**Robot joint motor with built-in reduction gear**

**Who needs it and why**
- Builders of exoskeletons, robot legs and robot arms, who buy through specialist dealers.
- They have their own limb shell, which guards the joint and takes its heat, so they want an open unit without a case.
- A dealer's workshop must be able to reach gears and bearings without disturbing the winding.

**Targets**
- Torque: 55 N m continuous at 120 rpm; 170 N m peak for a few seconds.
- Speed without load: 210 rpm.
- Payload: 18.7 kg on a 300 mm lever. The load may also hang beside the joint and tilt the output with the same 55 N m.
- Supply: 48 V DC, 1,000 W continuous, through the host's three-phase inverter.
- Backlash at the output: 10 arcmin at most.
- Size without cable: at most 120 mm across and 50 mm long.
- Mass: at most 1.6 kg.
- Ambient: -20 to 50 °C.
- Volume: 1,500 a year.

**What it must fit**
- Fixed link: a ring face, 65 mm inside and 82 mm outside, with eight M4 screws on a 73.5 mm circle.
- Driven link, at the same end: six M5 screws on a 40 mm circle, with three 4 mm dowels midway between screws on the same circle. Its face stands 1 mm proud of the fixed one.
- Angle sensor: the host's magnetic chip sits on the axis at the opposite end and reads the motor's own turn.
- Cable: leaves sideways, just behind the fixed face.
- The host supplies the fuse, current limit, stop circuit and any brake.

**Who makes it**
- A precision turning and gear-cutting shop that winds its own motors.
- It cannot grind gear teeth.
- The volume does not carry large forming tools.

The designer's answer:

**What the joint must carry**

The payload gives 18.7 × 9.81 × 0.3 = 55 N m, so rated torque is a holding load as well as a moving one. At 120 rpm it is 691 W. The peak is three times higher but short: it sizes the teeth and pins, while the rated load sizes the cooling.

**Fitting motor and gear into 50 mm**

1. **One 8:1 planetary stage.** The motor then gives 55 / 8 = 6.9 N m, and 21.3 N m at peak. Direct drive needs eight times the motor torque. Even at the full 120 mm diameter, that takes a core about 150 mm long instead of 24. At 6:1 the copper loss rises by a factor of (8/6)² = 1.8. A second row of 15 mm gears would make the unit 58.5 mm long.

2. **The gear sits inside the stator.** Gear and main bearings take 30 mm of length, and core with end turns takes 31 mm. Placed end to end at 120 mm diameter, the core could shrink to about 19 mm, but the total would still be 56 mm. Nested, everything fits in 43.5 mm.

3. **The rotor runs outside.** Teeth and yoke are 11 mm deep. Within 120 mm, an inner rotor would have its air gap at 98 mm diameter and an outer one at about 112 mm. The inner rotor loses about 23% of the torque for the same length. The outer rotor closes at the rear, where the host's sensor is, and leaves the front to both links and the cable.

**A small sun with a hard life**

4. **Teeth of 12, 36 and 84, module 0.7.** The ratio is 1 + 84/12 = 8. Three planets stand on a 34.2 mm circle. Profile shift brings the sun's root to 7.28 mm, just over its 6.99 mm journal, so the hob runs straight through. Sun and planets are carburised 16MnCr5. The hob also thins the sun's teeth by 0.012 mm toward the driven end, against wind-up.

5. **Pins held at both ends.** Each pin takes 170 / (3 × 0.0171) = 3.3 kN at peak. Supported at both faces, the 8 mm pin bends at about 185 MPa; held at one end only, at about 535 MPa. Three posts on the output flange therefore reach between the planets to a rear carrier, located by spigots and held by M4 bolts.

6. **The ring gear is held by dowels.** It takes 7/8 of the output torque, 149 N m. Warm aluminium loosens on steel, so the 0.03 mm press only centres it. Six 3 mm dowels carry 149 / (6 × 0.0345) = 720 N each, about 30 MPa on the base. The ring is 42CrMo4 bought at 30 HRC and not quenched after cutting, so it stays round.

**Bearings under a tilting load**

7. **Two 6810 bearings, 23.3 mm apart.** A tilt of 55 N m puts 55 / 0.0233 = 2.4 kN on each, against a static rating of about 6.5 kN. Side by side, 7 mm apart, they would see 7.9 kN. A shim in the retainer sets the preload.

8. **The rotor runs in the carrier.** A 627 in the flange and a 6802 in the rear carrier stand on either side of the magnets' middle. All four bearings are sealed and close the greased gear room. Their outer rings are bonded, because warm aluminium lets go of them; the compound is a weak one that a puller breaks cold.

**Winding, magnets and heat**

9. **36 teeth, 42 poles, in delta.** Twelve coils of nine turns give 108 turns a phase, about 37.8 rpm/V and 0.135 ohm between leads. At 23.3 A the cold copper loses 1.5 × 23.3² × 0.135 = 110 W. It leaves through core and aluminium base into the limb.

10. **A 0.5 mm air gap.** Fits and run-out leave at least 0.2 mm. The magnets are bonded in a mild steel band, which is shrunk on an aluminium ring with 0.1 mm interference. About half of that remains at -20 °C.

**Cable**

11. **Three leads through a potted root.** The splices sit in a pocket in the base's side, behind its front face, so a pull does not reach the winding. The sleeve passes the turning band with about 2.5 mm to spare. No cable crosses a moving joint.

**How the pieces are made**

- **Base, retainer, flange, rear carrier, hub, rotor ring:** aluminium, turned and milled. Their bearing seats and pilots need turning in any case. Flange, rear carrier and hub are 7075-T6; the others are 6061-T6.
- **Laminations and thrust washers:** stamped; both are flat, and 102,000 and 9,000 a year are enough for small dies.
- **Sun and planets:** hobbed, carburised, then ground on their round seats only. The teeth are cut thin to allow for the quench.
- **Ring gear:** broached, then ground outside.
- **Pins:** 100Cr6, hardened and ground as the needles' inner race.
- **Coils:** wound on the teeth and varnished.
- **Band:** turned from tube and coated outside.
- **Bought:** ball bearings, needle cages, magnets, dowels, key, shims, circlip, screws, splices, sleeve, resin and plug.

**Assembly and service**

1. Put the dowels in the base, warm it to 90 °C, and drop the ring gear over them.
2. Stack, wind and varnish the stator, then bond it on from the rear over its key.
3. Splice the leads and pot the root.
4. Press the front main bearing on the flange, and the shaft bearing and pins into it. Add washers, needles and planets, and put this carrier in from the front.
5. Screw on the retainer. Try the rear carrier dry, choose the shim, then bond and bolt it.
6. Join hub, bearing and sun. Build ring, band and magnets, and screw the hub to them.
7. Lower the whole rotor between the centres of a screw press, because the magnets pull hard. Fit shim and circlip.

For service, the circlip comes off, the bonded outer ring of the 6802 has to let go, and a 7 mm rod through the front bearing jacks out the rotor. The reducer, except for its ring gear, then comes out without touching the winding, but its other bonded rings have to let go too. A bearing whose outer ring is pulled free through the balls must be renewed, as they dent.

**Check against the brief**

- **55 N m continuous at 120 rpm:** the torque is to be tested; protection against overheating is missed. The sun's flanks see an estimated 1,400 MPa against about 1,500. Cooling depends on the limb, and there is no temperature sensor in the winding. It needs a switching thermistor in each phase, since a load held still heats one phase most. The three sit in series on two wires to the host, which must cut the current when one trips, as overheating can start a fire. Where they sit among the turns, and how their wires pass the potted root and the turning band, have to be worked out.
- **170 N m peak:** missed at the sun. Its flanks see an estimated 2,450 MPa, and denting starts at about 2,400. Peaks must stay rare and short. Sun and planets must be wider, for which 6.5 mm of length is free; width and taper have to be worked out together. Warm magnets also need an estimated 87 A, so the host must size its inverter for that; the plug allows 90 A, so its heating at peak is to be tested.
- **210 rpm without load:** to be tested; 48 × 37.8 / 8 = 227 rpm. Ten-turn coils would reach only 204 rpm. Nine turns take a ninth more current for it, and lose 110 W in cold copper instead of 99 W. The 37.8 rpm/V is an estimate, so the speed is still to be measured.
- **Payload and tilt:** the main bearings meet the tilt. With the load 300 mm in front of the output face, its weight puts 18.7 × 9.81 × 332 / 23.3 = 2.6 kN on the front one, against 6.5 kN. The rotor rides in the carrier, so how far a tilt closes the air gap is to be tested, as is continuous holding for heat.
- **48 V, 1,000 W:** to be tested. 691 W out plus 110 W cold copper leaves 199 W for hot copper, iron and gears.
- **Backlash, 10 arcmin:** to be tested; estimated at 8.
- **Size:** met as drawn, 107.5 mm across and 43.5 mm long; the wider gears may add 6.5 mm of length at most.
- **Mass:** met as drawn, about 1.4 kg; wider gears add to it, so the 1.6 kg limit is to be checked with them.
- **-20 to 50 °C:** to be tested. The band keeps its grip at -20 °C, with about 0.02 mm of interference left at the limits of its fits; the hot end depends on the limb's cooling.
- **Links, sensor and cable exit:** met, with eight M4 on 73.5 mm, six M5 and three 4 mm dowels on 40 mm, the output face 1 mm proud, and the leads 3.5 mm behind the fixed face. The sensor magnet is on the axis, flush with the rear end.
- **Dealer service:** to be tested. The winding stays in place. A retaining compound rated for 180 °C would need heat that is too much for seals (about 100 °C) and magnets (about 150 °C), and may harm the winding. Bearings and rear pin ends therefore get a weak one, of 8 MPa at most in shear: the largest ring lets go cold at 3.14 × 65 × 7 × 8 = 11.4 kN, which a workshop press gives. Its grip in warm aluminium is to be tested. The ring gear's compound is not a weak one, so how a dealer changes that gear without heating the winding has to be worked out.
- **1,500 a year:** suits turning, milling and small dies; not costed.

Two more duties remain with the host. A loaded joint falls when power goes, as there is no brake. Before any load is lifted, it needs a spring-applied one on the driven link, rated well above 55 N m so that it also stops a moving load. Winding and air gap are open, so the limb shell must keep chips and dust out.

The model that follows has neither the wider gears nor the thermistors, and both hold up release.

design.py (build123d, millimetres) builds the pieces and their assembly, and ends with product, the parts list, where each made piece names the folder of its shop programs. Its other words: bodies: what moves as one, the first standing still; joins: how the copies of a body hold; joints: a tree, each at 0 in the pose drawn; flexible: thin and springy; couples: gears, screws, belts and cables; cables: drawn only; order: each copy with the way it comes from, and how far; show: about six seconds of the product at work; stands: false if it is held, hung or bolted down; mounted: what a wall, door or bench holds; planet: wheels on a carrier; part_of: the larger machine; in_place: wound, tied or threaded where it sits; carries: the load of its use; yearly: how many are made in a year; spec: the ratings, loads, sizes and flows of such a product; drives: what moves each axis; tools: tool points with their payload; tolerances: datums, sizes and fits that matter, by piece. Part 1 of 2:

FILE: design.py
"""Robot joint actuator: an open 36-slot, 42-pole outrunner with an 8:1 planetary stage inside its stator."""
import math

from build123d import *


# The round pieces share one axis, z, with its origin on the output face; a name that ends in _Z is a distance behind that face.
# Angles turn about that axis, clockwise as seen from the output.
OUTER_D, LENGTH = 107.5, 43.5
AXIS_HEIGHT = 54

# Edges and holes
EDGE, LEAD_IN, THREAD_MOUTH = 0.3, 0.5, 0.15
DRILL_POINT, FLAT_DRILL, REAM_STOCK, REAM_RUN_OUT = 140, 180, 0.2, 0.6
PITCH = {2: 0.4, 2.5: 0.45, 4: 0.7, 5: 0.8}  # metric coarse threads
BOND = 0.03  # gap for adhesive

# Ball bearings: bore, outside, width, and the two edges of the seal. Each pair stands back to back.
OUTPUT_BEARING, OUTPUT_BEARING_Z = (50, 65, 7, 54.5, 62), 5.5  # 6810-2RS
CARRIER_BEARING, CARRIER_BEARING_Z = OUTPUT_BEARING, 28.8  # a tilt of 55 N m puts 2.4 kN on each, of about 6.5 kN static rating
SHAFT_BEARING, SHAFT_BEARING_Z = (7, 22, 7, 11.2, 19.2), 4  # 627-2RS
HUB_BEARING, HUB_BEARING_Z = (15, 24, 5, 17.6, 22), 31  # 6802-2RS
SEAL_T, SEAL_SET_BACK, SEAL_LIP = 0.6, 0.15, 0.1
SHIM_T, SHIM_PLAY, SHAFT_SHIM_D = 0.2, 0.1, 10  # one loose shim sets the end play of each pair
SHAFT_PRESS = 0.01  # light, as warm aluminium tightens an inner ring; all four bearings have C3 clearance for their fits
BORE_PRESS = 0.02  # about N6; warm aluminium lets go of an outer ring, so all four are bonded with a weak retaining compound that a puller breaks cold
RECESS_PRESS = 0.01  # about K6: the solid flange would pinch the small shaft bearing with more
SEAT_PLAY, JOURNAL_PLAY = 0.02, 0.01  # the rear outer rings and the sun's journal slide home, so nothing is pressed through balls

# Planetary stage in grease: sun in, ring fixed, carrier out
MODULE, PRESSURE_ANGLE, ROOT_ROUND = 0.7, 20, 0.25
# Off each tooth as cut. Growth in the quench, the ring's press and run-out take their share, and with the needles' play leave about 8 arcmin
# at the output; the ring has more, as a warm carrier moves the planets outward. Ground flanks would do with less
THINNING, RING_THINNING = 0.015, 0.02
# The sun winds up from its driven end, so its teeth thin by this much more toward the rear of the face: its flanks then bear
# 1400 MPa at rated torque and 2450 at peak. The hob cuts the taper; the teeth are drawn straight
SUN_RELIEF = 0.012
SUN_TEETH, PLANET_TEETH, RING_TEETH = 12, 36, 84
SUN_SHIFT, PLANET_SHIFT, RING_SHIFT = 0.45, 0, 0.46
RATIO = 1 + RING_TEETH / SUN_TEETH
PLANETS, PIN_CIRCLE = 3, 34.2
PLANET_W, PLANET_BORE = 15, 11
CAGE_W, NEEDLES, NEEDLE_D, NEEDLE_L, NEEDLE_PLAY = 13, 12, 1.5, 10, 0.005  # K8x11x13
WASHER_D, WASHER_BORE, WASHER_T = 15, 8.1, 0.5
RING_D, RING_Z, RING_W, RING_PRESS = 68, 13.5, 14, 0.03  # the press only centres the ring
# The dowels take the ring's torque. Two thirds of each lie captive in the base, and the ring's notches slide over them with play for compound.
RING_DOWELS, RING_DOWEL_D, RING_DOWEL_L = 6, 3, 12
DOWEL_CIRCLE, DOWEL_ANGLE, RING_NOTCH_D = 69, 50, 3.1

# Base
MOUNT_Z, MOUNT_D, MOUNT_T = 1, 82, 3
MOUNT_HOLES, MOUNT_CIRCLE, MOUNT_ANGLE = 8, 73.5, 23
MOUNT_THREAD, MOUNT_DEPTH = 4, 7  # depth
NECK_D, STATOR_SEAT_D, BASE_END_Z, WEB_BORE = 80, 77, 32, 62.4
KEY_W, KEY_L, KEY_Z, KEYWAY_DEPTH = 2, 16, 21.5, 1.2  # DIN 6885 A 2x2x16
POCKET_L, POCKET_W, POCKET_Z, POCKET_OFFSET, POCKET_FLOOR_R = 12.6, 5, 5, 3.2, 35  # behind the rim, for the leads' splices

# Bearing retainer
RETAINER_D, RETAINER_END_Z = 76.6, 36
RETAINER_Z, RETAINER_PLAY = 27.7, 0.02
RETAINER_SCREWS, RETAINER_CIRCLE = 6, 72.5
RETAINER_THREAD, RETAINER_SCREW_L, RETAINER_DEPTH = 2, 6, 5
RETAINER_HOLE, RETAINER_NOTCH, RETAINER_SEAT_Z = 2.4, 4.4, 33.9
RETAINER_ANGLE = DOWEL_ANGLE - 180 / RETAINER_SCREWS

# Carrier: the output flange with three posts, and the rear plate
FLANGE_D, CARRIER_END_Z = 53, 36.7
OUTPUT_HOLES, OUTPUT_CIRCLE, OUTPUT_THREAD = 6, 40, 5
OUTPUT_DOWEL_D, PUSH_OUT_D = 4, 3
OUTPUT_DEPTH, OUTPUT_DOWEL_DEPTH = 9, 5
FLANGE_END_Z, FLANGE_BORE, CARRIER_BORE = 12.7, 19.5, 22.2
POST_END_Z, POST_D, POST_INNER_D, PLANET_ROOM_D = 28.9, 49.4, 28, 28
OUTPUT_ANGLE, POST_ANGLE = 180 / OUTPUT_HOLES, 180 / PLANETS
SPIGOT_D, SPIGOT_H, SPIGOT_PLAY = 7, 1.4, 0.03  # one on each post centres the rear plate and takes its torque
BOLT_THREAD, BOLT_L, BOLT_DEPTH = 4, 12, 11
BOLT_HOLE, BOLT_HEAD_ROOM, BOLT_MOUTH_D, BOLT_SEAT_Z = 4.3, 7.5, 8.7, 32.6
PIN_D, PIN_Z, PIN_PRESS, PIN_LEAD_IN, PIN_RACE_Z = 8, 5, 0.03, 0.8, 12.5  # it stops on a flat floor
PIN_SHOULDER_Z = POST_END_Z - WASHER_T / 2  # clear of the rear plate, and still inside the washer
PIN_END_D, PIN_END_Z, PIN_END_PLAY = 6, 36.2, 0.04

# Sun gear shaft; its teeth run on into the hub as a spline
SUN_Z = 1.5
CENTRE_HOLE_D, CENTRE_CONE_D, CENTRE_DEPTH = 1.6, 3.35, 4  # DIN 332 A
CLIP_T, CLIP_GROOVE_D, CLIP_GROOVE_W = 0.8, 6.7, 0.9  # DIN 471 7x0.8
SPLINE_END_Z, PILOT_D, PILOT_END_Z, PILOT_PRESS = 37.2, 5, 40.7, 0.03

# Rotor hub
HUB_D, HUB_Z, ROTOR_END_Z = 73, 37.4, 42.5
HUB_PILOT_D, HUB_PILOT_PLAY = 55, 0.02
HUB_NOSE_Z, HUB_SHOULDER_D = 29.2, 17.4
SPLINE_BORE, SPLINE_PLAY, CHIP_GROOVE_D, CHIP_GROOVE_W = 9, 0.03, 11.5, 2
SPOKES, WINDOW_EDGE = 8, 0.4
HUB_SPOKE_W, HUB_WINDOW_IN, HUB_WINDOW_OUT, HUB_WINDOW_R = 6.4, 30.4, 58.6, 1.7
BOSS_D, BOSS_EDGE = 8, 0.2
SENSOR_D, SENSOR_T, SENSOR_POCKET = 6, 2.5, 6.1
ROTOR_CIRCLE, ROTOR_THREAD, ROTOR_SCREW_L = 62, 2.5, 5
ROTOR_HOLE, ROTOR_HEAD, ROTOR_SINK = 2.7, 5.6, 5.7  # for ISO 10642

# Rotor ring, band and magnets
PLATE_Z, RIM_EDGE, RIM_BORE = 40.5, 1, 100
RING_SPOKE_W, RING_WINDOW_IN, RING_WINDOW_R = 7.2, 74, 2.2
BAND_Z, BAND_END_Z, BAND_BORE = 8.5, 38.5, 103
BAND_EDGE, BAND_PRESS = 0.2, 0.1  # shrunk on; half of this is left at -20 C
POLES, MAGNET_Z = 42, 11
MAGNET_L, MAGNET_W, MAGNET_T, MAGNET_R = 24, 5.9, 1.45, 0.4
COMB_Z, COMB_NOTCH = 34, 6  # notches that space the magnets and take their torque

# Stator core; the air gap is 0.5
SLOTS, STATOR_D, YOKE_D, CORE_PLAY = 36, 99, 82, 0.04
SHOE_T, SLOT_MOUTH, PUNCH_R = 1.1, 1.8, 0.3
TOOTH_W, KEY_NOTCH_W, KEY_NOTCH_DEPTH = 3.8, 2.1, 0.95
CORE_Z, SHEETS = 11.2, 68
SHEET_T = 0.35
STACK = SHEETS * SHEET_T

# Winding: 108 turns a phase in delta give about 37.8 rpm/V and 0.135 ohm between leads
WIRE_D = 0.9
WIRE_PITCH, EPOXY = 0.97, 0.1  # the wire over its enamel; the coat on the teeth
INNER_TURNS, OUTER_TURNS = 5, 4
COIL_START_R, END_TURN_FLAT, TAIL = 42.67, 1.8, 1
WINDING, ROUNDS = "AacCBbaACcbB" * 3, 2  # a capital: the current enters the coil at its start
ROPE_R, ROPE_Z, ROPE_W, ROPE_H, ROPE_TWISTS = 42.5, 7, 2, 1.6, 6.5  # the links between the coils
ENAMEL = "#c9643a copper"

# Leads
LEAD_Z, LEAD_D, LEAD_PITCH, LEAD_TWIST = 4.5, 2.4, 2.42, 50
ROOT_Z, ROOT_END_Z, ROOT_EDGE = 2, 7.8, 1.2
ROOT_OUTLINE = [(39, -4.5), (46.3, -4.4), (48.7, 6.2), (38.5, 10.8)]  # radial, across
SLEEVE_R, SLEEVE_OFFSET, SLEEVE_SKEW = 45.2, 1.35, -17
SLEEVE_L, SLEEVE_WALL, SLEEVE_MOUTH, SLEEVE_TAIL = 25, 0.3, 11.5, 6
SPLICE_D, SPLICE_L, SPLICE_X, SPLICE_PITCH = 2.7, 7, -2, 2.9  # each runs inward from its mouth, deep in the potting
PLUG_W, PLUG_H, PLUG_L, PLUG_WALL = 21, 8, 16, 1
PLUG_PITCH, PLUG_PIN_D, PLUG_AT, PLUG_ANGLE = 6, 4, (-104, -14), 245

BASE_ANGLE, CARRIER_ANGLE, CLIP_ANGLE = 162, 43.8, 115


# ---------------------------------------------------------------- sketches and cutters
def polar(r, angle):
    return r * math.cos(math.radians(angle)), r * math.sin(math.radians(angle))


def broken(corners):
    """(diameter, z) points from (diameter, z[, chamfer]) corners."""
    points = []
    for k, (d, z, *size) in enumerate(corners):
        if not size:
            points.append((d, z))
        for d2, z2, *_ in (corners[k - 1], corners[(k + 1) % len(corners)]) if size else ():
            share = size[0] / math.hypot((d2 - d) / 2, z2 - z)
            points.append((d + (d2 - d) * share, z + (z2 - z) * share))
    return points


def section(corners):
    """Half section of a turned piece."""
    with BuildSketch(Plane.XZ) as half:
        with BuildLine():
            Polyline([(d / 2, z) for d, z in broken(corners)], close=True)
        make_face()
    return half.sketch


def cone(d, angle=DRILL_POINT):
    return d / 2 / math.tan(math.radians(angle / 2))


def blind_hole(d, depth, drill, drill_depth, mouth, point=DRILL_POINT):
    """A tapped or reamed hole from z = 0 toward +z, with its drill's point and a chamfered mouth."""
    with BuildPart() as hole:
        revolve(section([(0, 0), (d + 2 * mouth, 0), (d, mouth), (d, depth), (drill, depth), (drill, drill_depth), (0, drill_depth + cone(drill, point))]), Axis.Z)
    return hole.part


def tap_drill(d):
    return d - PITCH[d]


def tap_drill_depth(d, depth):
    return depth + 2 * PITCH[d]


def tapped(d, depth):
    return blind_hole(d, depth, tap_drill(d), tap_drill_depth(d, depth), THREAD_MOUTH)


def reamed(d, depth, mouth, point=DRILL_POINT):
    return blind_hole(d, depth, d - REAM_STOCK, depth + REAM_RUN_OUT, mouth, point)


def from_rear(z):
    """A face that looks to the rear: holes placed on it point to the front, and its angles run backward."""
    return Plane((0, 0, z), x_dir=(1, 0, 0), z_dir=(0, 0, -1))


def tip_d(teeth, shift):
    return MODULE * (teeth + 2 + 2 * shift)


def root_d(teeth, shift):
    return MODULE * (teeth - 2.5 + 2 * shift)


def gear_outline(teeth, shift, thinning, inner_d, outer_d, root_round=ROOT_ROUND):
    """Involute teeth between two diameters, the first on +x. The gaps of a ring gear are drawn as such teeth."""
    alpha = math.radians(PRESSURE_ANGLE)
    base_r = MODULE * teeth / 2 * math.cos(alpha)
    at_base = (math.pi / 2 + 2 * shift * math.tan(alpha) - thinning / MODULE) / teeth + math.tan(alpha) - alpha
    foot_r = max(base_r, inner_d / 2 + root_round)
    first, last = (math.sqrt((r / base_r) ** 2 - 1) for r in (foot_r, outer_d / 2))
    rolls = [first + (last - first) * k / 4 for k in range(5)]
    flank = [(base_r * math.hypot(1, t), math.degrees(at_base - t + math.atan(t))) for t in rolls]
    step = 360 / teeth
    rise, fall = [polar(r, -half) for r, half in flank], [polar(r, half) for r, half in reversed(flank)]
    with BuildLine() as tooth:
        Spline(rise)
        ThreePointArc(rise[-1], (outer_d / 2, 0), fall[0])
        Spline(fall)
        ThreePointArc(fall[-1], polar(inner_d / 2, step / 2), polar(foot_r, step - flank[0][1]))
    with BuildSketch() as outline:
        make_face([edge.rotate(Axis.Z, k * step) for k in range(teeth) for edge in tooth.edges()])
    return outline.sketch


def tooth_gaps(teeth, shift):
    """What the hob takes from a blank."""
    with BuildSketch() as gaps:
        Circle(tip_d(teeth, shift) / 2 + MODULE)
        add(gear_outline(teeth, shift, THINNING, root_d(teeth, shift), tip_d(teeth, shift) + MODULE / 4), mode=Mode.SUBTRACT)
    return gaps.sketch


def ring_gaps():
    """What the broach takes from the ring gear."""
    return gear_outline(RING_TEETH, RING_SHIFT, -RING_THINNING, RING_BORE - MODULE / 4, RING_ROOT_D, 0)


def windows(inner_d, outer_d, spoke_w, corner_r):
    """The openings between straight spokes, the first spoke on +x."""
    with BuildSketch() as openings:
        Circle(outer_d / 2)
        Circle(inner_d / 2, mode=Mode.SUBTRACT)
        with PolarLocations(outer_d / 2, SPOKES):
            Rectangle(outer_d, spoke_w, mode=Mode.SUBTRACT)
        fillet(openings.vertices(), corner_r)
    return openings.sketch


def pocket_outline(play=0):
    """The floor of the splices' pocket, which opens toward +x."""
    with BuildSketch(Plane.YZ.offset(POCKET_FLOOR_R + play)) as pocket:
        with Locations((POCKET_OFFSET, POCKET_Z)):
            SlotOverall(POCKET_L - 2 * play, POCKET_W - 2 * play)
    return pocket.sketch


SUN_TIP_D, SUN_ROOT_D = tip_d(SUN_TEETH, SUN_SHIFT), root_d(SUN_TEETH, SUN_SHIFT)
PLANET_TIP_D = tip_d(PLANET_TEETH, PLANET_SHIFT)
RING_BORE, RING_ROOT_D = tip_d(RING_TEETH, RING_SHIFT) - 4 * MODULE, tip_d(RING_TEETH, RING_SHIFT) + MODULE / 2
OUTPUT_SEAT_Z = OUTPUT_BEARING_Z + OUTPUT_BEARING[2]
CARRIER_LIP_Z, SHIM_SEAT_Z = CARRIER_BEARING_Z + CARRIER_BEARING[2], CARRIER_BEARING_Z - SHIM_T
SHAFT_SEAT_Z = SHAFT_BEARING_Z + SHAFT_BEARING[2]
HUB_SHOULDER_Z = HUB_BEARING_Z + HUB_BEARING[2]
CLIP_SEAT_Z = SHAFT_BEARING_Z - SHIM_T
PLANET_Z = (FLANGE_END_Z + POST_END_Z - PLANET_W) / 2
RACE_D, JOURNAL_D = PIN_D - NEEDLE_PLAY, SHAFT_BEARING[0] - JOURNAL_PLAY
BASE_SEAT_D, RECESS_D = OUTPUT_BEARING[1] - BORE_PRESS, SHAFT_BEARING[1] - RECESS_PRESS
FLANGE_SEAT_D, CARRIER_SEAT_D, HUB_NOSE_D = (sizes[0] + SHAFT_PRESS for sizes in (OUTPUT_BEARING, CARRIER_BEARING, HUB_BEARING))
RETAINER_SEAT_D, HUB_BEARING_SEAT_D = CARRIER_BEARING[1] + SEAT_PLAY, HUB_BEARING[1] + SEAT_PLAY
PIN_SEAT_DEPTH, SPLINE_D = FLANGE_END_Z - PIN_Z - REAM_RUN_OUT, SUN_TIP_D + 4 * SPLINE_PLAY


# ---------------------------------------------------------------- fixed pieces
def make_base():
    with BuildPart() as base:
        revolve(section([
            (BASE_SEAT_D, MOUNT_Z, EDGE), (MOUNT_D, MOUNT_Z, EDGE), (MOUNT_D, MOUNT_Z + MOUNT_T, EDGE), (NECK_D, MOUNT_Z + MOUNT_T),
            (NECK_D, CORE_Z), (STATOR_SEAT_D, CORE_Z), (STATOR_SEAT_D, BASE_END_Z, EDGE), (RING_D, BASE_END_Z, EDGE), (RING_D, RING_Z),
            (WEB_BORE, RING_Z), (WEB_BORE, OUTPUT_SEAT_Z), (BASE_SEAT_D, OUTPUT_SEAT_Z)]), Axis.Z)
        with Locations((0, 0, MOUNT_Z)), PolarLocations(MOUNT_CIRCLE / 2, MOUNT_HOLES, MOUNT_ANGLE):
            add(tapped(MOUNT_THREAD, MOUNT_DEPTH), mode=Mode.SUBTRACT)
        # threads for the retainer and grooves for the ring gear's dowels
        with Locations(from_rear(BASE_END_Z)):
            with PolarLocations(RETAINER_CIRCLE / 2, RETAINER_SCREWS, -RETAINER_ANGLE):
                add(tapped(RETAINER_THREAD, RETAINER_DEPTH), mode=Mode.SUBTRACT)
            with PolarLocations(DOWEL_CIRCLE / 2, RING_DOWELS, -DOWEL_ANGLE):
                add(reamed(RING_DOWEL_D, BASE_END_Z - RING_Z, EDGE), mode=Mode.SUBTRACT)
        with BuildSketch(Plane.YZ.offset(STATOR_SEAT_D / 2 - KEYWAY_DEPTH)):
            with Locations((0, KEY_Z)):
                SlotOverall(KEY_L, KEY_W, rotation=90)
        extrude(amount=KEY_W, mode=Mode.SUBTRACT)
        extrude(pocket_outline(), MOUNT_D / 2 - POCKET_FLOOR_R, mode=Mode.SUBTRACT)
    return base.part


def make_ring_gear():
    d = RING_D + RING_PRESS
    with BuildPart() as ring:
        revolve(section([(RING_BORE, 0, LEAD_IN), (d, 0, LEAD_IN), (d, RING_W, LEAD_IN), (RING_BORE, RING_W, LEAD_IN)]), Axis.Z)
        extrude(ring_gaps(), RING_W, dir=(0, 0, 1), mode=Mode.SUBTRACT)
        with PolarLocations(DOWEL_CIRCLE / 2, RING_DOWELS):
            Hole(RING_NOTCH_D / 2)
    return ring.part


def make_bearing_retainer():
    pilot = RING_D - RETAINER_PLAY
    with BuildPart() as retainer:
        revolve(section([
            (WEB_BORE, RETAINER_Z), (pilot, RETAINER_Z, LEAD_IN), (pilot, BASE_END_Z), (RETAINER_D, BASE_END_Z), (RETAINER_D, RETAINER_END_Z, EDGE),
            (RETAINER_SEAT_D, RETAINER_END_Z, EDGE), (RETAINER_SEAT_D, SHIM_SEAT_Z), (WEB_BORE, SHIM_SEAT_Z)]), Axis.Z)
        with PolarLocations(RETAINER_CIRCLE / 2, RETAINER_SCREWS, RETAINER_ANGLE):
            Hole(RETAINER_HOLE / 2)
        with BuildSketch(Plane.XY.offset(RETAINER_SEAT_Z)):
            with PolarLocations(RETAINER_CIRCLE / 2 + RETAINER_NOTCH / 2, RETAINER_SCREWS, RETAINER_ANGLE):
                SlotCenterToCenter(RETAINER_NOTCH, RETAINER_NOTCH)
        extrude(amount=RETAINER_END_Z - RETAINER_SEAT_Z, mode=Mode.SUBTRACT)
    return retainer.part


def slot_outline():
    """One winding slot between two teeth, centred on +x."""
    with BuildSketch() as slot:
        Circle(STATOR_D / 2 - SHOE_T)
        Circle(YOKE_D / 2, mode=Mode.SUBTRACT)
        with PolarLocations(STATOR_D / 2, 2, -180 / SLOTS, 720 / SLOTS):
            Rectangle(STATOR_D / 2, TOOTH_W, mode=Mode.SUBTRACT)
        room = slot.faces().sort_by(SortBy.AREA)[0]
    with BuildSketch() as slot:
        add(room)
        fillet(slot.vertices(), PUNCH_R)
        with Locations((STATOR_D / 2, 0)):
            Rectangle(4 * SHOE_T, SLOT_MOUTH)
    return slot.sketch


def make_stator_lamination():
    bore_r = (STATOR_SEAT_D + CORE_PLAY) / 2
    slot = slot_outline()
    with BuildPart() as lamination:
        with BuildSketch():
            Circle(STATOR_D / 2)
            Circle(bore_r, mode=Mode.SUBTRACT)
            with PolarLocations(0, SLOTS, 180 / SLOTS):
                add(slot, mode=Mode.SUBTRACT)
            with Locations((bore_r, 0)):
                RectangleRounded(2 * KEY_NOTCH_DEPTH, KEY_NOTCH_W, PUNCH_R, mode=Mode.SUBTRACT)
        extrude(amount=SHEET_T)
    return lamination.part


def coil_legs():
    """Where the wire passes through the slots, in the order of winding: out along the tooth, and back in a second layer."""
    inner = (TOOTH_W + WIRE_D) / 2 + EPOXY
    out = [(COIL_START_R + k * WIRE_PITCH / 2, inner * (-1) ** k) for k in range(2 * INNER_TURNS)]
    turn_r = out[-1][0] + WIRE_PITCH / 2 * (1 + WIRE_PITCH / (2 * inner))  # the step to the second layer keeps the slant of the turns
    back = [(turn_r - (k + (k > 0)) * WIRE_PITCH / 2, (inner + WIRE_PITCH) * (-1) ** k) for k in range(2 * OUTER_TURNS)]
    return out + back


def end_turn_r(leg, after):
    """At the front the end turns are flattened, to leave room for the links."""
    return min(abs(leg[1]), abs(after[1])) - END_TURN_FLAT / 2


def make_stator_coil():
    legs = coil_legs()
    with BuildPart() as coil:
        with BuildLine() as path:
            for k, (leg, after) in enumerate(zip(legs, legs[1:])):
                if k % 2:
                    r = end_turn_r(leg, after)
                    FilletPolyline((*leg, STACK), (*leg, -r), (*after, -r), (*after, STACK), radius=r)
                else:
                    TangentArc((*leg, STACK), (*after, STACK), tangent=(0, 0, 1))
            for end in (legs[0], legs[-1]):
                Line((*end, -TAIL), (*end, STACK))
        with BuildSketch(Plane((*legs[0], -TAIL))):
            Circle(WIRE_D / 2)
        sweep(path=path.wire())
    return coil.part


# ---------------------------------------------------------------- carrier and gears
def posts_outline():
    """The three posts: what the planets' rooms leave of a ring."""
    with BuildSketch() as posts:
        Circle(POST_D / 2)
        Circle(POST_INNER_D / 2, mode=Mode.SUBTRACT)
        with PolarLocations(PIN_CIRCLE / 2, PLANETS):
            Circle(PLANET_ROOM_D / 2, mode=Mode.SUBTRACT)
    return posts.sketch


def make_output_flange():
    with BuildPart() as flange:
        revolve(section([
            (RECESS_D, 0, EDGE), (FLANGE_D, 0, EDGE), (FLANGE_D, OUTPUT_BEARING_Z), (FLANGE_SEAT_D, OUTPUT_BEARING_Z), (FLANGE_SEAT_D, FLANGE_END_Z - EDGE),
            (POST_D, FLANGE_END_Z), (FLANGE_BORE, FLANGE_END_Z), (FLANGE_BORE, SHAFT_SEAT_Z), (RECESS_D, SHAFT_SEAT_Z)]), Axis.Z)
        extrude(Pos(Z=FLANGE_END_Z) * posts_outline(), POST_END_Z - FLANGE_END_Z, dir=(0, 0, 1))
        with Locations((0, 0, POST_END_Z)), PolarLocations(OUTPUT_CIRCLE / 2, PLANETS, POST_ANGLE):
            Cylinder((SPIGOT_D - SPIGOT_PLAY) / 2, SPIGOT_H, align=(Align.CENTER, Align.CENTER, Align.MIN))
        chamfer(flange.edges().group_by(Axis.Z)[-1], BOSS_EDGE)
        # the driven link's six M5 screws and three 4 mm dowels
        with PolarLocations(OUTPUT_CIRCLE / 2, OUTPUT_HOLES, OUTPUT_ANGLE):
            add(tapped(OUTPUT_THREAD, OUTPUT_DEPTH), mode=Mode.SUBTRACT)
        with PolarLocations(OUTPUT_CIRCLE / 2, PLANETS, POST_ANGLE):
            add(reamed(OUTPUT_DOWEL_D, OUTPUT_DOWEL_DEPTH, THREAD_MOUTH), mode=Mode.SUBTRACT)
        # seats of the planet pins, with holes to push them out
        with PolarLocations(PIN_CIRCLE / 2, PLANETS):
            Hole(PUSH_OUT_D / 2)
        with Locations(from_rear(FLANGE_END_Z)), PolarLocations(PIN_CIRCLE / 2, PLANETS):
            add(reamed(PIN_D, PIN_SEAT_DEPTH, EDGE, FLAT_DRILL), mode=Mode.SUBTRACT)
        with Locations(from_rear(POST_END_Z + SPIGOT_H)), PolarLocations(OUTPUT_CIRCLE / 2, PLANETS, POST_ANGLE):
            add(tapped(BOLT_THREAD, BOLT_DEPTH), mode=Mode.SUBTRACT)
    return flange.part


def make_rear_carrier():
    with BuildPart() as carrier:
        revolve(section([
            (CARRIER_BORE, POST_END_Z), (CARRIER_SEAT_D, POST_END_Z, EDGE), (CARRIER_SEAT_D, CARRIER_LIP_Z), (FLANGE_D, CARRIER_LIP_Z), (FLANGE_D, CARRIER_END_Z, EDGE),
            (HUB_BEARING_SEAT_D, CARRIER_END_Z, EDGE), (HUB_BEARING_SEAT_D, HUB_BEARING_Z), (CARRIER_BORE, HUB_BEARING_Z)]), Axis.Z)
        with Locations(from_rear(POST_END_Z)), PolarLocations(PIN_CIRCLE / 2, PLANETS):
            CounterSinkHole(PIN_END_D / 2, PIN_END_D / 2 + EDGE, counter_sink_angle=90)
        with Locations((0, 0, POST_END_Z)), PolarLocations(OUTPUT_CIRCLE / 2, PLANETS, POST_ANGLE):
            add(reamed(SPIGOT_D, SPIGOT_H, THREAD_MOUTH, FLAT_DRILL), mode=Mode.SUBTRACT)
        with Locations((0, 0, CARRIER_END_Z)), PolarLocations(OUTPUT_CIRCLE / 2, PLANETS, POST_ANGLE):
            CounterBoreHole(BOLT_HOLE / 2, BOLT_HEAD_ROOM / 2, CARRIER_END_Z - BOLT_SEAT_Z)
            CounterSinkHole(BOLT_HOLE / 2, BOLT_MOUTH_D / 2, counter_sink_angle=90)
    return carrier.part


def make_planet_pin():
    """Pressed into the flange and bonded in the rear plate; between them it is the inner race of a K8x11x13."""
    d, end_d = PIN_D + PIN_PRESS, PIN_END_D - PIN_END_PLAY
    with BuildPart() as pin:
        revolve(section([
            (0, PIN_Z), (d, PIN_Z, PIN_LEAD_IN), (d, PIN_RACE_Z), (RACE_D, PIN_RACE_Z), (RACE_D, PIN_SHOULDER_Z), (end_d, PIN_SHOULDER_Z),
            (end_d, PIN_END_Z, LEAD_IN), (0, PIN_END_Z)]), Axis.Z)
    return pin.part


def make_planet_gear():
    with BuildPart() as planet:
        revolve(section([(PLANET_BORE, 0, EDGE), (PLANET_TIP_D, 0, EDGE), (PLANET_TIP_D, PLANET_W, EDGE), (PLANET_BORE, PLANET_W, EDGE)]), Axis.Z)
        extrude(tooth_gaps(PLANET_TEETH, PLANET_SHIFT), PLANET_W, dir=(0, 0, 1), mode=Mode.SUBTRACT)
    return planet.part


def make_thrust_washer():
    with BuildPart() as washer:
        with BuildSketch():
            Circle(WASHER_D / 2)
            Circle(WASHER_BORE / 2, mode=Mode.SUBTRACT)
        extrude(amount=WASHER_T)
    return washer.part


def make_sun_gear_shaft():
    pilot_d, groove_z = PILOT_D + PILOT_PRESS, CLIP_SEAT_Z - CLIP_GROOVE_W
    with BuildPart() as sun:
        revolve(section([
            (0, SUN_Z + CENTRE_DEPTH + cone(CENTRE_HOLE_D)), (CENTRE_HOLE_D, SUN_Z + CENTRE_DEPTH), (CENTRE_HOLE_D, SUN_Z + cone(CENTRE_CONE_D - CENTRE_HOLE_D, 60)),
            (CENTRE_CONE_D, SUN_Z), (JOURNAL_D, SUN_Z, EDGE), (JOURNAL_D, groove_z), (CLIP_GROOVE_D, groove_z), (CLIP_GROOVE_D, CLIP_SEAT_Z),
            (JOURNAL_D, CLIP_SEAT_Z), (JOURNAL_D, SHAFT_SEAT_Z), (SUN_TIP_D, SHAFT_SEAT_Z, EDGE), (SUN_TIP_D, SPLINE_END_Z, EDGE),
            (pilot_d, SPLINE_END_Z), (pilot_d, PILOT_END_Z, EDGE), (0, PILOT_END_Z)]), Axis.Z)
        extrude(tooth_gaps(SUN_TEETH, SUN_SHIFT), PILOT_END_Z, dir=(0, 0, 1), mode=Mode.SUBTRACT)
    return sun.part


# ---------------------------------------------------------------- rotor
def spline_outline(outer_d=SPLINE_D):
    """The sun's teeth with play for retaining compound."""
    with BuildSketch() as spline:
        add(gear_outline(SUN_TEETH, SUN_SHIFT, THINNING - 2 * SPLINE_PLAY, SUN_ROOT_D, outer_d))
        Circle(SPLINE_BORE / 2)
    return spline.sketch


def make_rotor_hub():
    groove_z, floor_z = SPLINE_END_Z - CHIP_GROOVE_W, LENGTH - SENSOR_T
    with BuildPart() as hub:
        revolve(section([
            (SPLINE_BORE, HUB_NOSE_Z, EDGE), (HUB_NOSE_D, HUB_NOSE_Z, LEAD_IN), (HUB_NOSE_D, HUB_SHOULDER_Z), (HUB_SHOULDER_D, HUB_SHOULDER_Z), (HUB_SHOULDER_D, HUB_Z),
            (HUB_D, HUB_Z, EDGE), (HUB_D, ROTOR_END_Z), (BOSS_D, ROTOR_END_Z), (BOSS_D, LENGTH, BOSS_EDGE), (SENSOR_POCKET, LENGTH), (SENSOR_POCKET, floor_z),
            (PILOT_D, floor_z), (PILOT_D, SPLINE_END_Z), (CHIP_GROOVE_D, SPLINE_END_Z), (CHIP_GROOVE_D, groove_z), (SPLINE_BORE, groove_z)]), Axis.Z)
        extrude(windows(HUB_WINDOW_IN, HUB_WINDOW_OUT, HUB_SPOKE_W, HUB_WINDOW_R), LENGTH, dir=(0, 0, 1), mode=Mode.SUBTRACT)
        back = hub.faces().filter_by(Plane.XY).filter_by_position(Axis.Z, ROTOR_END_Z, ROTOR_END_Z)[0]
        chamfer([edge for wire in back.inner_wires() if len(wire.edges()) > 1 for edge in wire.edges()], WINDOW_EDGE)
        # the step that centres the rotor ring
        pilot = HUB_PILOT_D - HUB_PILOT_PLAY
        revolve(section([(pilot, PLATE_Z), (HUB_D, PLATE_Z), (HUB_D, ROTOR_END_Z), (pilot - 2 * EDGE, ROTOR_END_Z), (pilot, ROTOR_END_Z - EDGE)]), Axis.Z, mode=Mode.SUBTRACT)
        with PolarLocations(ROTOR_CIRCLE / 2, SPOKES):
            Hole(ROTOR_THREAD / 2)
        extrude(spline_outline(), groove_z, dir=(0, 0, 1), mode=Mode.SUBTRACT)
    return hub.part


def make_rotor_ring():
    spigot_d = BAND_BORE + BAND_PRESS
    with BuildPart() as ring:
        revolve(section([
            (HUB_PILOT_D, PLATE_Z, LEAD_IN), (RIM_BORE, PLATE_Z), (RIM_BORE, COMB_Z), (spigot_d, COMB_Z, EDGE), (spigot_d, BAND_END_Z), (OUTER_D, BAND_END_Z),
            (OUTER_D, ROTOR_END_Z, RIM_EDGE), (HUB_PILOT_D, ROTOR_END_Z)]), Axis.Z)
        extrude(Pos(Z=PLATE_Z) * windows(RING_WINDOW_IN, RIM_BORE, RING_SPOKE_W, RING_WINDOW_R), ROTOR_END_Z - PLATE_Z, dir=(0, 0, 1), mode=Mode.SUBTRACT)
        back = ring.faces().sort_by(Axis.Z)[-1]
        chamfer([edge for wire in back.inner_wires() if len(wire.edges()) > 1 for edge in wire.edges()], WINDOW_EDGE)
        with Locations((0, 0, ROTOR_END_Z)), PolarLocations(ROTOR_CIRCLE / 2, SPOKES):
            CounterSinkHole(ROTOR_HOLE / 2, ROTOR_SINK / 2, counter_sink_angle=90)
        with BuildSketch(Plane.XY.offset(COMB_Z)):
            with PolarLocations(RIM_BORE / 2, POLES):
                Rectangle(COMB_NOTCH, COMB_NOTCH)
        extrude(amount=MAGNET_Z + MAGNET_L - COMB_Z, mode=Mode.SUBTRACT)
    return ring.part


def make_rotor_band():
    with BuildPart() as band:
        revolve(section([(BAND_BORE, BAND_Z, BAND_EDGE), (OUTER_D, BAND_Z, BAND_EDGE), (OUTER_D, BAND_END_Z), (BAND_BORE, BAND_END_Z, EDGE)]), Axis.Z)
    return band.part


# ---------------------------------------------------------------- bought parts
def make_rotor_magnet():
    back_r = BAND_BORE / 2 - BOND
    with BuildPart() as magnet:
        with BuildSketch():
            Circle(back_r)
            Circle(back_r - MAGNET_T, mode=Mode.SUBTRACT)
            with Locations((back_r, 0)):
                Rectangle(MAGNET_W, MAGNET_W, mode=Mode.INTERSECT)
        extrude(amount=MAGNET_L)
        fillet(magnet.edges().filter_by(Axis.Z), MAGNET_R)
    return magnet.part


def make_inner_ring(bore, outside, width, seal_in, seal_out):
    with BuildPart() as ring:
        revolve(section([(bore, 0, EDGE), (seal_in, 0), (seal_in, width), (bore, width, EDGE)]), Axis.Z)
    return ring.part


def make_outer_ring(bore, outside, width, seal_in, seal_out):
    """With the room of its balls and cage."""
    deep, race = SEAL_SET_BACK + SEAL_T, seal_in + SEAL_LIP / 2
    with BuildPart() as ring:
        revolve(section([(seal_out, 0), (outside, 0, EDGE), (outside, width, EDGE), (seal_out, width), (seal_out, width - deep), (race, width - deep), (race, deep), (seal_out, deep)]), Axis.Z)
    return ring.part


def make_seal(bore, outside, width, seal_in, seal_out):
    lip = seal_in + SEAL_LIP
    with BuildPart() as seal:
        revolve(section([(lip, 0, SEAL_T / 3), (seal_out, 0, SEAL_T / 3), (seal_out, SEAL_T), (lip, SEAL_T)]), Axis.Z)
    return seal.part


def make_needle_bearing():
    with BuildPart() as cage:
        Cylinder(PLANET_BORE / 2 - NEEDLE_D / 8, CAGE_W)
        Hole(PIN_D / 2 + NEEDLE_D / 8)
        with PolarLocations((RACE_D + NEEDLE_D) / 2, NEEDLES):
            Cylinder(NEEDLE_D / 2, NEEDLE_L)
    return cage.part


def make_cap_screw(d, length, head_d, key):
    """ISO 4762."""
    with BuildPart() as screw:
        revolve(section([(0, -length), (d, -length, 0.12 * d), (d, 0), (head_d, 0), (head_d, d, 0.1 * d), (0, d)]), Axis.Z)
        with BuildSketch(Plane.XY.offset(d)):
            RegularPolygon(key / 2, 6, major_radius=False)
        extrude(amount=-0.55 * d, mode=Mode.SUBTRACT)
    return screw.part


def make_rotor_screw(key=1.5, socket=1.1):
    """ISO 10642."""
    d = ROTOR_THREAD
    with BuildPart() as screw:
        revolve(section([(0, -ROTOR_SCREW_L), (d, -ROTOR_SCREW_L, 0.1 * d), (d, (d - ROTOR_HEAD) / 2), (ROTOR_HEAD, 0), (0, 0)]), Axis.Z)
        with BuildSketch():
            RegularPolygon(key / 2, 6, major_radius=False)
        extrude(amount=-socket, mode=Mode.SUBTRACT)
    return screw.part


def make_round(d, length, edge):
    """A dowel or a disc magnet."""
    with BuildPart() as rod:
        revolve(section([(0, 0), (d, 0, edge), (d, length, edge), (0, length)]), Axis.Z)
    return rod.part


def make_shim(bore, d):
    with BuildPart() as shim:
        Cylinder(d / 2, SHIM_T, align=(Align.CENTER, Align.CENTER, Align.MIN))
        Hole(bore / 2)
    return shim.part


def make_stator_key():
    with BuildPart() as key:
        with BuildSketch(Plane.YZ):
            SlotOverall(KEY_L, KEY_W, rotation=90)
        extrude(amount=KEY_W)
    return key.part


def make_circlip():
    """DIN 471, open toward +x."""
    back_d, shift, eye_d, gap = 9, 0.3, 1.2, 1.7
    lug_r, lug_angle, lug_w, lug_l = 4.9, 28, 2.6, 3
    with BuildPart() as clip:
        with BuildSketch():
            with Locations((-shift, 0)):
                Circle(back_d / 2)
            with PolarLocations(lug_r, 2, -lug_angle, 4 * lug_angle):
                RectangleRounded(lug_l, lug_w, eye_d / 2)
                Circle(eye_d / 2, mode=Mode.SUBTRACT)
            Circle(CLIP_GROOVE_D / 2, mode=Mode.SUBTRACT)
            with Locations((lug_r, 0)):
                Rectangle(back_d, gap, mode=Mode.SUBTRACT)
        extrude(amount=CLIP_T)
    return clip.part


SLEEVE = Pos(SLEEVE_R, SLEEVE_OFFSET, LEAD_Z) * Rot(Z=SLEEVE_SKEW)


def sleeve_body(wall):
    """Along +x: shrunk onto the three leads, which close up from the pitch of their splices."""
    height = LEAD_D + 2 * (BOND + wall)
    with BuildPart() as body:
        for x, pitch in ((0, SPLICE_PITCH), (SLEEVE_MOUTH, SPLICE_PITCH), (SLEEVE_L - SLEEVE_TAIL, LEAD_PITCH), (SLEEVE_L, LEAD_PITCH)):
            with BuildSketch(Plane.YZ.offset(x)):
                SlotCenterToCenter(2 * pitch, height)
        loft(ruled=True)
    return body.part


def make_lead_sleeve():
    with BuildPart() as sleeve:
        add(sleeve_body(SLEEVE_WALL))
        add(sleeve_body(0), mode=Mode.SUBTRACT)
    return sleeve.part


def make_splice():
    """A lead and two winding ends enter together at x = 0."""
    with BuildPart() as splice:
        with BuildSketch(Plane.YZ):
            Circle(SPLICE_D / 2)
        extrude(amount=-SPLICE_L)
    return splice.part


def make_lead_root():
    """Black potting, keyed into the base's pocket. It holds the splices, the leads' insulated ends and the sleeve's mouth, so that no pull reaches the winding."""
    tunnel_z, tunnel_d = ROPE_Z - ROPE_H / 2 - WIRE_D, 2 * ROPE_R + ROPE_W + 2 * WIRE_D
    rim_d, neck_d, rim_z = MOUNT_D + BOND, NECK_D + BOND, MOUNT_Z + MOUNT_T + BOND
    with BuildPart() as root:
        with BuildSketch(Plane.XY.offset(ROOT_Z)):
            Polygon(*ROOT_OUTLINE, align=None)
        extrude(amount=ROOT_END_Z - ROOT_Z)
        fillet(root.edges().filter_by_position(Axis.Z, ROOT_Z, ROOT_END_Z, (True, False)), ROOT_EDGE)
        revolve(section([(0, 0), (rim_d, 0), (rim_d, rim_z), (neck_d, rim_z), (neck_d, CORE_Z), (0, CORE_Z)]), Axis.Z, mode=Mode.SUBTRACT)
        extrude(pocket_outline(BOND), MOUNT_D / 2 + EDGE - POCKET_FLOOR_R)
        revolve(section([(neck_d, tunnel_z), (tunnel_d, tunnel_z), (tunnel_d, CORE_Z), (neck_d, CORE_Z)]), Axis.Z, mode=Mode.SUBTRACT)
        with Locations(SLEEVE):
            add(sleeve_body(SLEEVE_WALL + BOND), mode=Mode.SUBTRACT)
            with Locations((0, 0, WIRE_D / 4)):
                Box(-SPLICE_X, 2 * SPLICE_PITCH + 2 * WIRE_D, ROOT_END_Z, align=(Align.MAX, Align.CENTER, Align.MIN), mode=Mode.SUBTRACT)
        for d, start, length in ((SPLICE_D, SPLICE_X + BOND, SPLICE_L + 2 * BOND), (LEAD_D, 0, -SPLICE_X)):
            with BuildSketch(Plane(SLEEVE * Plane.YZ.offset(start).location)):
                with GridLocations(SPLICE_PITCH, 0, 3, 1):
                    Circle(d / 2 + BOND)
            extrude(amount=-length, mode=Mode.SUBTRACT)
    return root.part


def make_phase_plug():
    """Three poles, keyed by two cut corners; the leads enter at x = 0."""
    with BuildPart() as plug:
        with BuildSketch(Plane.YZ) as shell:
            Rectangle(PLUG_W, PLUG_H)
            chamfer(shell.vertices().group_by(Axis.Y)[-1], PLUG_H / 3)
        extrude(amount=PLUG_L)
        with BuildSketch(Plane.YZ.offset(PLUG_L)):
            offset(shell.sketch_local, -PLUG_WALL, kind=Kind.INTERSECTION)
            with GridLocations(PLUG_PITCH, 0, 3, 1):
                Circle(PLUG_PIN_D / 2, mode=Mode.SUBTRACT)
        extrude(amount=-PLUG_L / 2, mode=Mode.SUBTRACT)
    return plug.part


# ---------------------------------------------------------------- assembly
AXIS = Pos(0, 0, AXIS_HEIGHT) * Rot(-90, 0, 0)
PIN_ANGLES = [CARRIER_ANGLE + k * 360 / PLANETS for k in range(PLANETS)]
RING_ANGLE, LEAD_ANGLE = BASE_ANGLE + DOWEL_ANGLE, BASE_ANGLE + math.degrees(POCKET_OFFSET / ROPE_R)
SUN_ANGLE = RING_ANGLE + RATIO * (CARRIER_ANGLE - RING_ANGLE) + 1.5 * 360 / SUN_TEETH  # a gap faces each planet's tooth


def at(z=0, angle=0, r=0):
    return AXIS * Rot(Z=angle) * Pos(r, 0, z)


def around(count, z, angle=0, r=0):
    return [at(z, angle + k * 360 / count, r) for k in range(count)]


LEADS = at(0, BASE_ANGLE) * SLEEVE
PLUG = Pos(*PLUG_AT, PLUG_H / 2) * Rot(Z=PLUG_ANGLE)


def seals(z, bearing):
    return [at(z + SEAL_SET_BACK), at(z + bearing[2] - SEAL_SET_BACK) * Rot(X=180)]

if __name__ == "__main__":
    lamination, coil, magnet = make_stator_lamination(), make_stator_coil(), make_rotor_magnet()
    planet, pin, washer, cage = make_planet_gear(), make_planet_pin(), make_thrust_washer(), make_needle_bearing()
    dowel, rotor_screw = make_round(RING_DOWEL_D, RING_DOWEL_L, EDGE), make_rotor_screw()
    retainer_screw, bolt = make_cap_screw(RETAINER_THREAD, RETAINER_SCREW_L, 3.8, 1.5), make_cap_screw(BOLT_THREAD, BOLT_L, 7, 3)
    assembly = Compound(children=[
        at(0, BASE_ANGLE) * make_base(),  # Base-1
        at(KEY_Z, BASE_ANGLE, STATOR_SEAT_D / 2 - KEYWAY_DEPTH) * make_stator_key(),  # Stator key-1
        *[at(CORE_Z + k * SHEET_T, BASE_ANGLE) * lamination for k in (0, SHEETS - 1)],  # Stator end lamination
        *[at(CORE_Z + k * SHEET_T, BASE_ANGLE) * lamination for k in range(1, SHEETS - 1)],  # Stator lamination
        *[place * coil for place in around(SLOTS, CORE_Z, BASE_ANGLE)],  # Stator coil
        at(RING_Z, RING_ANGLE) * make_ring_gear(),  # Ring gear-1
        *[place * dowel for place in around(RING_DOWELS, RING_Z, RING_ANGLE, DOWEL_CIRCLE / 2)],  # Ring gear dowel
        at(0, BASE_ANGLE) * make_bearing_retainer(),  # Bearing retainer-1
        *[place * retainer_screw for place in around(RETAINER_SCREWS, RETAINER_SEAT_Z, BASE_ANGLE + RETAINER_ANGLE, RETAINER_CIRCLE / 2)],  # Retainer screw, thread lock
        at(OUTPUT_BEARING_Z) * make_outer_ring(*OUTPUT_BEARING),  # Output bearing outer ring-1
        at(OUTPUT_BEARING_Z) * make_inner_ring(*OUTPUT_BEARING),  # Output bearing inner ring-1
        *[place * make_seal(*OUTPUT_BEARING) for place in seals(OUTPUT_BEARING_Z, OUTPUT_BEARING)],  # Output bearing seal
        at(CARRIER_BEARING_Z) * make_outer_ring(*CARRIER_BEARING),  # Carrier bearing outer ring-1
        at(CARRIER_BEARING_Z) * make_inner_ring(*CARRIER_BEARING),  # Carrier bearing inner ring-1
        *[place * make_seal(*CARRIER_BEARING) for place in seals(CARRIER_BEARING_Z, CARRIER_BEARING)],  # Carrier bearing seal
        at(0, CARRIER_ANGLE) * make_output_flange(),  # Output flange-1
        at(0, CARRIER_ANGLE) * make_rear_carrier(),  # Rear carrier-1
        at(SHIM_SEAT_Z) * make_shim(WEB_BORE, CARRIER_BEARING[1] - SHIM_PLAY),  # Carrier shim-1
        *[place * bolt for place in around(PLANETS, BOLT_SEAT_Z, CARRIER_ANGLE + POST_ANGLE, OUTPUT_CIRCLE / 2)],  # Carrier bolt, thread lock
        *[at(0, a, PIN_CIRCLE / 2) * pin for a in PIN_ANGLES],  # Planet pin
        *[at(z, a, PIN_CIRCLE / 2) * washer for z in (FLANGE_END_Z, POST_END_Z - WASHER_T) for a in PIN_ANGLES],  # Thrust washer
        *[at(PLANET_Z + PLANET_W / 2, a, PIN_CIRCLE / 2) * cage for a in PIN_ANGLES],  # Needle bearing
        *[at(PLANET_Z, a, PIN_CIRCLE / 2) * Rot(Z=(RING_ANGLE - a) * RING_TEETH / PLANET_TEETH) * planet for a in PIN_ANGLES],  # Planet gear
        at(SHAFT_BEARING_Z) * make_outer_ring(*SHAFT_BEARING),  # Shaft bearing outer ring-1
        at(SHAFT_BEARING_Z) * make_inner_ring(*SHAFT_BEARING),  # Shaft bearing inner ring-1
        *[place * make_seal(*SHAFT_BEARING) for place in seals(SHAFT_BEARING_Z, SHAFT_BEARING)],  # Shaft bearing seal
        at(HUB_BEARING_Z) * make_outer_ring(*HUB_BEARING),  # Hub bearing outer ring-1
        at(HUB_BEARING_Z) * make_inner_ring(*HUB_BEARING),  # Hub bearing inner ring-1
        *[place * make_seal(*HUB_BEARING) for place in seals(HUB_BEARING_Z, HUB_BEARING)],  # Hub bearing seal
        at(0, SUN_ANGLE) * make_sun_gear_shaft(),  # Sun gear shaft-1
        at(CLIP_SEAT_Z) * make_shim(SHAFT_BEARING[0] + SHIM_PLAY, SHAFT_SHIM_D),  # Shaft shim-1
        at(CLIP_SEAT_Z - CLIP_T, CLIP_ANGLE) * make_circlip(),  # Circlip-1
        at(0, SUN_ANGLE) * make_rotor_hub(),  # Rotor hub-1
        at(LENGTH - SENSOR_T) * make_round(SENSOR_D, SENSOR_T, BOSS_EDGE),  # Encoder magnet-1
        at(0, SUN_ANGLE) * make_rotor_ring(),  # Rotor ring-1
        at() * make_rotor_band(),  # Rotor band-1
        *[place * magnet for place in around(POLES, MAGNET_Z, SUN_ANGLE)],  # Rotor magnet
        *[place * rotor_screw for place in around(SPOKES, ROTOR_END_Z - (ROTOR_SINK - ROTOR_HEAD) / 2, SUN_ANGLE, ROTOR_CIRCLE / 2)],  # Rotor screw, thread lock
        *[LEADS * Pos(SPLICE_X, k * SPLICE_PITCH) * make_splice() for k in (-1, 0, 1)],  # Phase splice terminal
        LEADS * make_lead_sleeve(),  # Lead sleeve-1
        at(0, BASE_ANGLE) * make_lead_root(),  # Lead root-1
        PLUG * make_phase_plug(),  # Phase plug-1
    ])


# ---------------------------------------------------------------- wiring
def stop(place, way=(1, 0, 0)):
    """A cable passes the origin of place, heading along way."""
    point = place.position
    return ["base", [round(v, 2) for v in point], [round(v, 3) for v in ((place * Pos(*way)).position - point).normalized()]]


def rope(strand, angle):
    """Where a strand lies in the twisted rope of links."""
    turn = math.radians(ROPE_TWISTS * angle + 120 * strand)
    way = (-ROPE_W / 2 * math.sin(turn) * ROPE_TWISTS, ROPE_R, ROPE_H / 2 * math.cos(turn) * ROPE_TWISTS)
    return stop(at(ROPE_Z + ROPE_H / 2 * math.sin(turn), angle, ROPE_R + ROPE_W / 2 * math.cos(turn)), way)


def coil_end(tooth, entering):
    """The end at which the current enters or leaves a coil: its angle, its radius, and the link's stop there."""
    r, side = coil_legs()[0 if WINDING[tooth % SLOTS].isupper() == entering else -1]
    angle = BASE_ANGLE + (tooth + math.ceil((LEAD_ANGLE + 15 - BASE_ANGLE) * SLOTS / 360)) * 360 / SLOTS
    return angle + math.degrees(side / r), r, stop(at(CORE_Z - TAIL, angle, r) * Pos(Y=side), (0, 0, 1 if entering else -1))


def link(strand, start, end):
    """Straight up to a splice, over the end turns to a neighbour, or else along the rope."""
    (a, r, first), (b, _, last) = start, end
    if b - a < 8:
        between = [stop(at(ROPE_Z + ROPE_H / 2, a, r), (0, 0, -1))]
    elif b - a < 15:
        between = [stop(at(ROPE_Z + ROPE_H / 2, (a + b) / 2, r), (0, 1, 0))]
    else:
        steps = max(round((b - a - 16) / 9), 1)
        between = [rope(strand, a + 8 + (b - a - 16) * k / steps) for k in range(steps + 1)]
    return {"d": WIRE_D, "finish": ENAMEL, "through": [first, *between, last]}


def winding_links():
    """Delta: phase A runs from splice U to V, B from V to W, C from W to U. Each is one unbroken wire that goes twice round, through every other pair of its coils."""
    links = []
    for k, phase in enumerate("ABC"):
        own = [tooth for tooth in range(SLOTS) if WINDING[tooth].upper() == phase]
        teeth = sorted(tooth + n // 2 % ROUNDS * SLOTS for n, tooth in enumerate(own))
        out, back = (LEADS * Pos(SPLICE_X, (n % 3 - 1) * SPLICE_PITCH, (SPLICE_D - WIRE_D) / 2) for n in (k, k + 1))
        starts = [(LEAD_ANGLE, ROPE_R, stop(out, (1, 0, 1))), *(coil_end(tooth, False) for tooth in teeth)]
        ends = [*(coil_end(tooth, True) for tooth in teeth), (LEAD_ANGLE + ROUNDS * 360 - 4, ROPE_R, stop(back, (-1, 0, -1)))]
        links += [link(k, start, end) for start, end in zip(starts, ends)]
    return links


def phase_lead(k):
    """From its splice through potting and sleeve, and with a quarter twist down to the plug."""
    return {"d": LEAD_D, "finish": "black plastic", "through": [
        *(stop(LEADS * Pos(x, k * SPLICE_PITCH)) for x in (SPLICE_X, SLEEVE_MOUTH)), *(stop(LEADS * Pos(x, k * LEAD_PITCH)) for x in (SLEEVE_L - SLEEVE_TAIL, SLEEVE_L)),
        stop(LEADS * Pos(2 * SLEEVE_L) * Rot(X=LEAD_TWIST) * Pos(Y=k * LEAD_PITCH)), stop(PLUG * Pos(Y=-k * PLUG_PITCH))]}


# ---------------------------------------------------------------- product
def copies(name, count):
    return [f"{name}-{k + 1}" for k in range(count)]


def bearing(name, kind, grams):
    unit = f"sealed ball bearing {kind}"
    return {f"{name} outer ring": {"bought": unit, "material": "bearing steel 100Cr6", "finish": "chrome", "grams": 0.6 * grams},
            f"{name} inner ring": {"bought": unit, "material": "bearing steel 100Cr6", "finish": "chrome", "grams": 0.36 * grams},
            f"{name} seal": {"bought": unit, "material": "rubber NBR", "finish": "#38363a rubber", "grams": 0.02 * grams}}


def outer_part(name):
    return [f"{name} outer ring-1", *copies(f"{name} seal", 2)]


def put(names, way, travel):
    return {"put": names, "from": way, "travel": travel}


def whole(name):
    return [*outer_part(name), f"{name} inner ring-1"]


def hinge(name, on, place):
    return {"name": name, "type": "hinge", "on": on, "moves": name, "at": list(place.position), "axis": REAR}


def spot(d, z, angle=90):
    return [*(round(v, 3) for v in polar(d / 2, angle)), round(z, 3)]


def fit(d, z, size, angle=90, **more):
    """A toleranced round face."""
    return {"at": spot(d, z, angle), "size": size, **more}


def fits(count, d, z, size, angle, position):
    """Holes or spigots on a circle, each by the point of its skin that lies on the diameter d."""
    return [fit(d, z, size, angle + k * 360 / count, position=position) for k in range(count)]


def level(d, z, place, angle=90):
    """A plane face, held to plus or minus place."""
    return {"at": spot(d, z, angle), "place": place}


def drawing(face, register, *others):
    return {"general": "ISO 2768-mK", "datums": [face, register["at"]], "features": [register, *others]}


FRONT, REAR = [0, -1, 0], [0, 1, 0]
CORE = ["Stator end lamination-1", *copies("Stator lamination", SHEETS - 2), "Stator end lamination-2"]
COILS, MAGNETS, PINS, SPLICES = copies("Stator coil", SLOTS), copies("Rotor magnet", POLES), copies("Planet pin", PLANETS), copies("Phase splice terminal", 3)
WASHERS, CAGES, GEARS = copies("Thrust washer", 2 * PLANETS), copies("Needle bearing", PLANETS), copies("Planet gear", PLANETS)
DOWELS = copies("Ring gear dowel", RING_DOWELS)
BONDED_PRESS_FITS = [("Ring gear-1", "Base-1"), ("Output bearing outer ring-1", "Base-1"), ("Shaft bearing outer ring-1", "Output flange-1"),
                     ("Output bearing inner ring-1", "Output flange-1"), ("Carrier bearing inner ring-1", "Rear carrier-1")]
RATED_NM, PEAK_NM, NO_LOAD_RPM = 55, 170, 210
PAYLOAD_KG = 18.7  # the rated torque on the host's lever of 300; the load is put on the flange's centre

product = {
    "name": "Robot joint actuator, brushless motor with 8:1 planetary reducer",
    "yearly": 1500,
    "pieces": {
        "Base": {"folder": "base", "material": "aluminium 6061-T6", "finish": "aluminium"},
        "Stator end lamination": {"folder": "lamination", "material": "electrical steel M270-35A", "finish": "#6f8f58 paint"},
        "Stator lamination": {"folder": "lamination", "material": "electrical steel M270-35A", "finish": "dark grey steel"},
        "Stator coil": {"folder": "coil", "material": "copper", "finish": ENAMEL, "flexible": True},  # soft wire while it is wound, stiff once varnished
        "Ring gear": {"folder": "ring_gear", "material": "alloy steel 42CrMo4", "finish": "steel"},
        "Bearing retainer": {"folder": "retainer", "material": "aluminium 6061-T6", "finish": "aluminium"},
        "Output flange": {"folder": "flange", "material": "aluminium 7075-T6", "finish": "aluminium"},
        "Rear carrier": {"folder": "rear_carrier", "material": "aluminium 7075-T6", "finish": "aluminium"},
        "Planet pin": {"folder": "planet_pin", "material": "bearing steel 100Cr6", "finish": "steel"},
        "Planet gear": {"folder": "planet", "material": "case-hardening steel 16MnCr5", "finish": "steel"},
        "Thrust washer": {"folder": "thrust_washer", "material": "phosphor bronze", "finish": "bronze"},
        "Sun gear shaft": {"folder": "sun_shaft", "material": "case-hardening steel 16MnCr5", "finish": "steel"},
        "Rotor hub": {"folder": "rotor_hub", "material": "aluminium 7075-T6", "finish": "aluminium"},
        "Rotor ring": {"folder": "rotor_ring", "material": "aluminium 6061-T6", "finish": "aluminium"},
        "Rotor band": {"folder": "rotor_band", "material": "mild steel S235", "finish": "#434146 paint"},
        "Rotor magnet": {"bought": "arc magnet NdFeB N45SH 24 x 5.9 x 1.45, nickel plated, north or south inward in turn", "material": "NdFeB", "finish": "chrome", "grams": 1.5},
        "Encoder magnet": {"bought": "encoder magnet NdFeB 6 x 2.5, diametric", "material": "NdFeB", "finish": "nickel", "grams": 0.5},
        **bearing("Output bearing", "6810-2RS C3 50 x 65 x 7", 52),
        **bearing("Carrier bearing", "6810-2RS C3 50 x 65 x 7", 52),
        **bearing("Shaft bearing", "627-2RS C3 7 x 22 x 7", 13),
        **bearing("Hub bearing", "6802-2RS C3 15 x 24 x 5", 7),
        "Needle bearing": {"bought": "needle roller and cage K8x11x13", "material": "bearing steel 100Cr6", "finish": "steel", "grams": 2.5},
        "Stator key": {"bought": "parallel key DIN 6885 A 2x2x16", "material": "steel C45", "finish": "steel", "grams": 0.5},
        "Ring gear dowel": {"bought": f"ISO2338 {RING_DOWEL_D}x{RING_DOWEL_L}"},
        "Retainer screw, thread lock": {"bought": f"ISO4762 M{RETAINER_THREAD}x{RETAINER_SCREW_L}", "finish": "zinc steel"},
        "Carrier bolt, thread lock": {"bought": f"ISO4762 M{BOLT_THREAD}x{BOLT_L}", "finish": "blackened steel"},
        "Rotor screw, thread lock": {"bought": f"ISO10642 M{ROTOR_THREAD}x{ROTOR_SCREW_L}", "finish": "blackened steel"},
        "Shaft shim": {"bought": "shim ring 7 x 10 x 0.2, chosen for end play", "material": "spring steel", "finish": "steel", "grams": 0.06},
        "Carrier shim": {"bought": "shim ring 62.4 x 64.9 x 0.2, chosen for preload from 0.1 to 0.7 in steps of 0.02", "material": "spring steel", "finish": "steel", "grams": 0.4},
        "Circlip": {"bought": "circlip DIN 471 7x0.8", "material": "spring steel", "finish": "blackened steel", "grams": 0.2, "flexible": True},
        "Phase splice terminal": {"bought": "copper ferrule DIN 46228 A 4-9, crimped round, soldered and trimmed as an end splice, in a polyimide cap", "material": "copper", "finish": "copper", "grams": 0.3},
        "Lead sleeve": {"bought": "adhesive-lined heat-shrink sleeve 9/3", "material": "TPE", "finish": "#38373c rubber", "grams": 0.3},
        "Lead root": {"bought": "black epoxy potting resin, class H", "material": "resin", "finish": "#222024 plastic", "grams": 0.6},
        "Phase plug": {"bought": "keyed three-pole plug with 4 mm bullet contacts, 40 A lasting, 90 A peak", "material": "PA6", "finish": "black plastic", "grams": 6},
    },
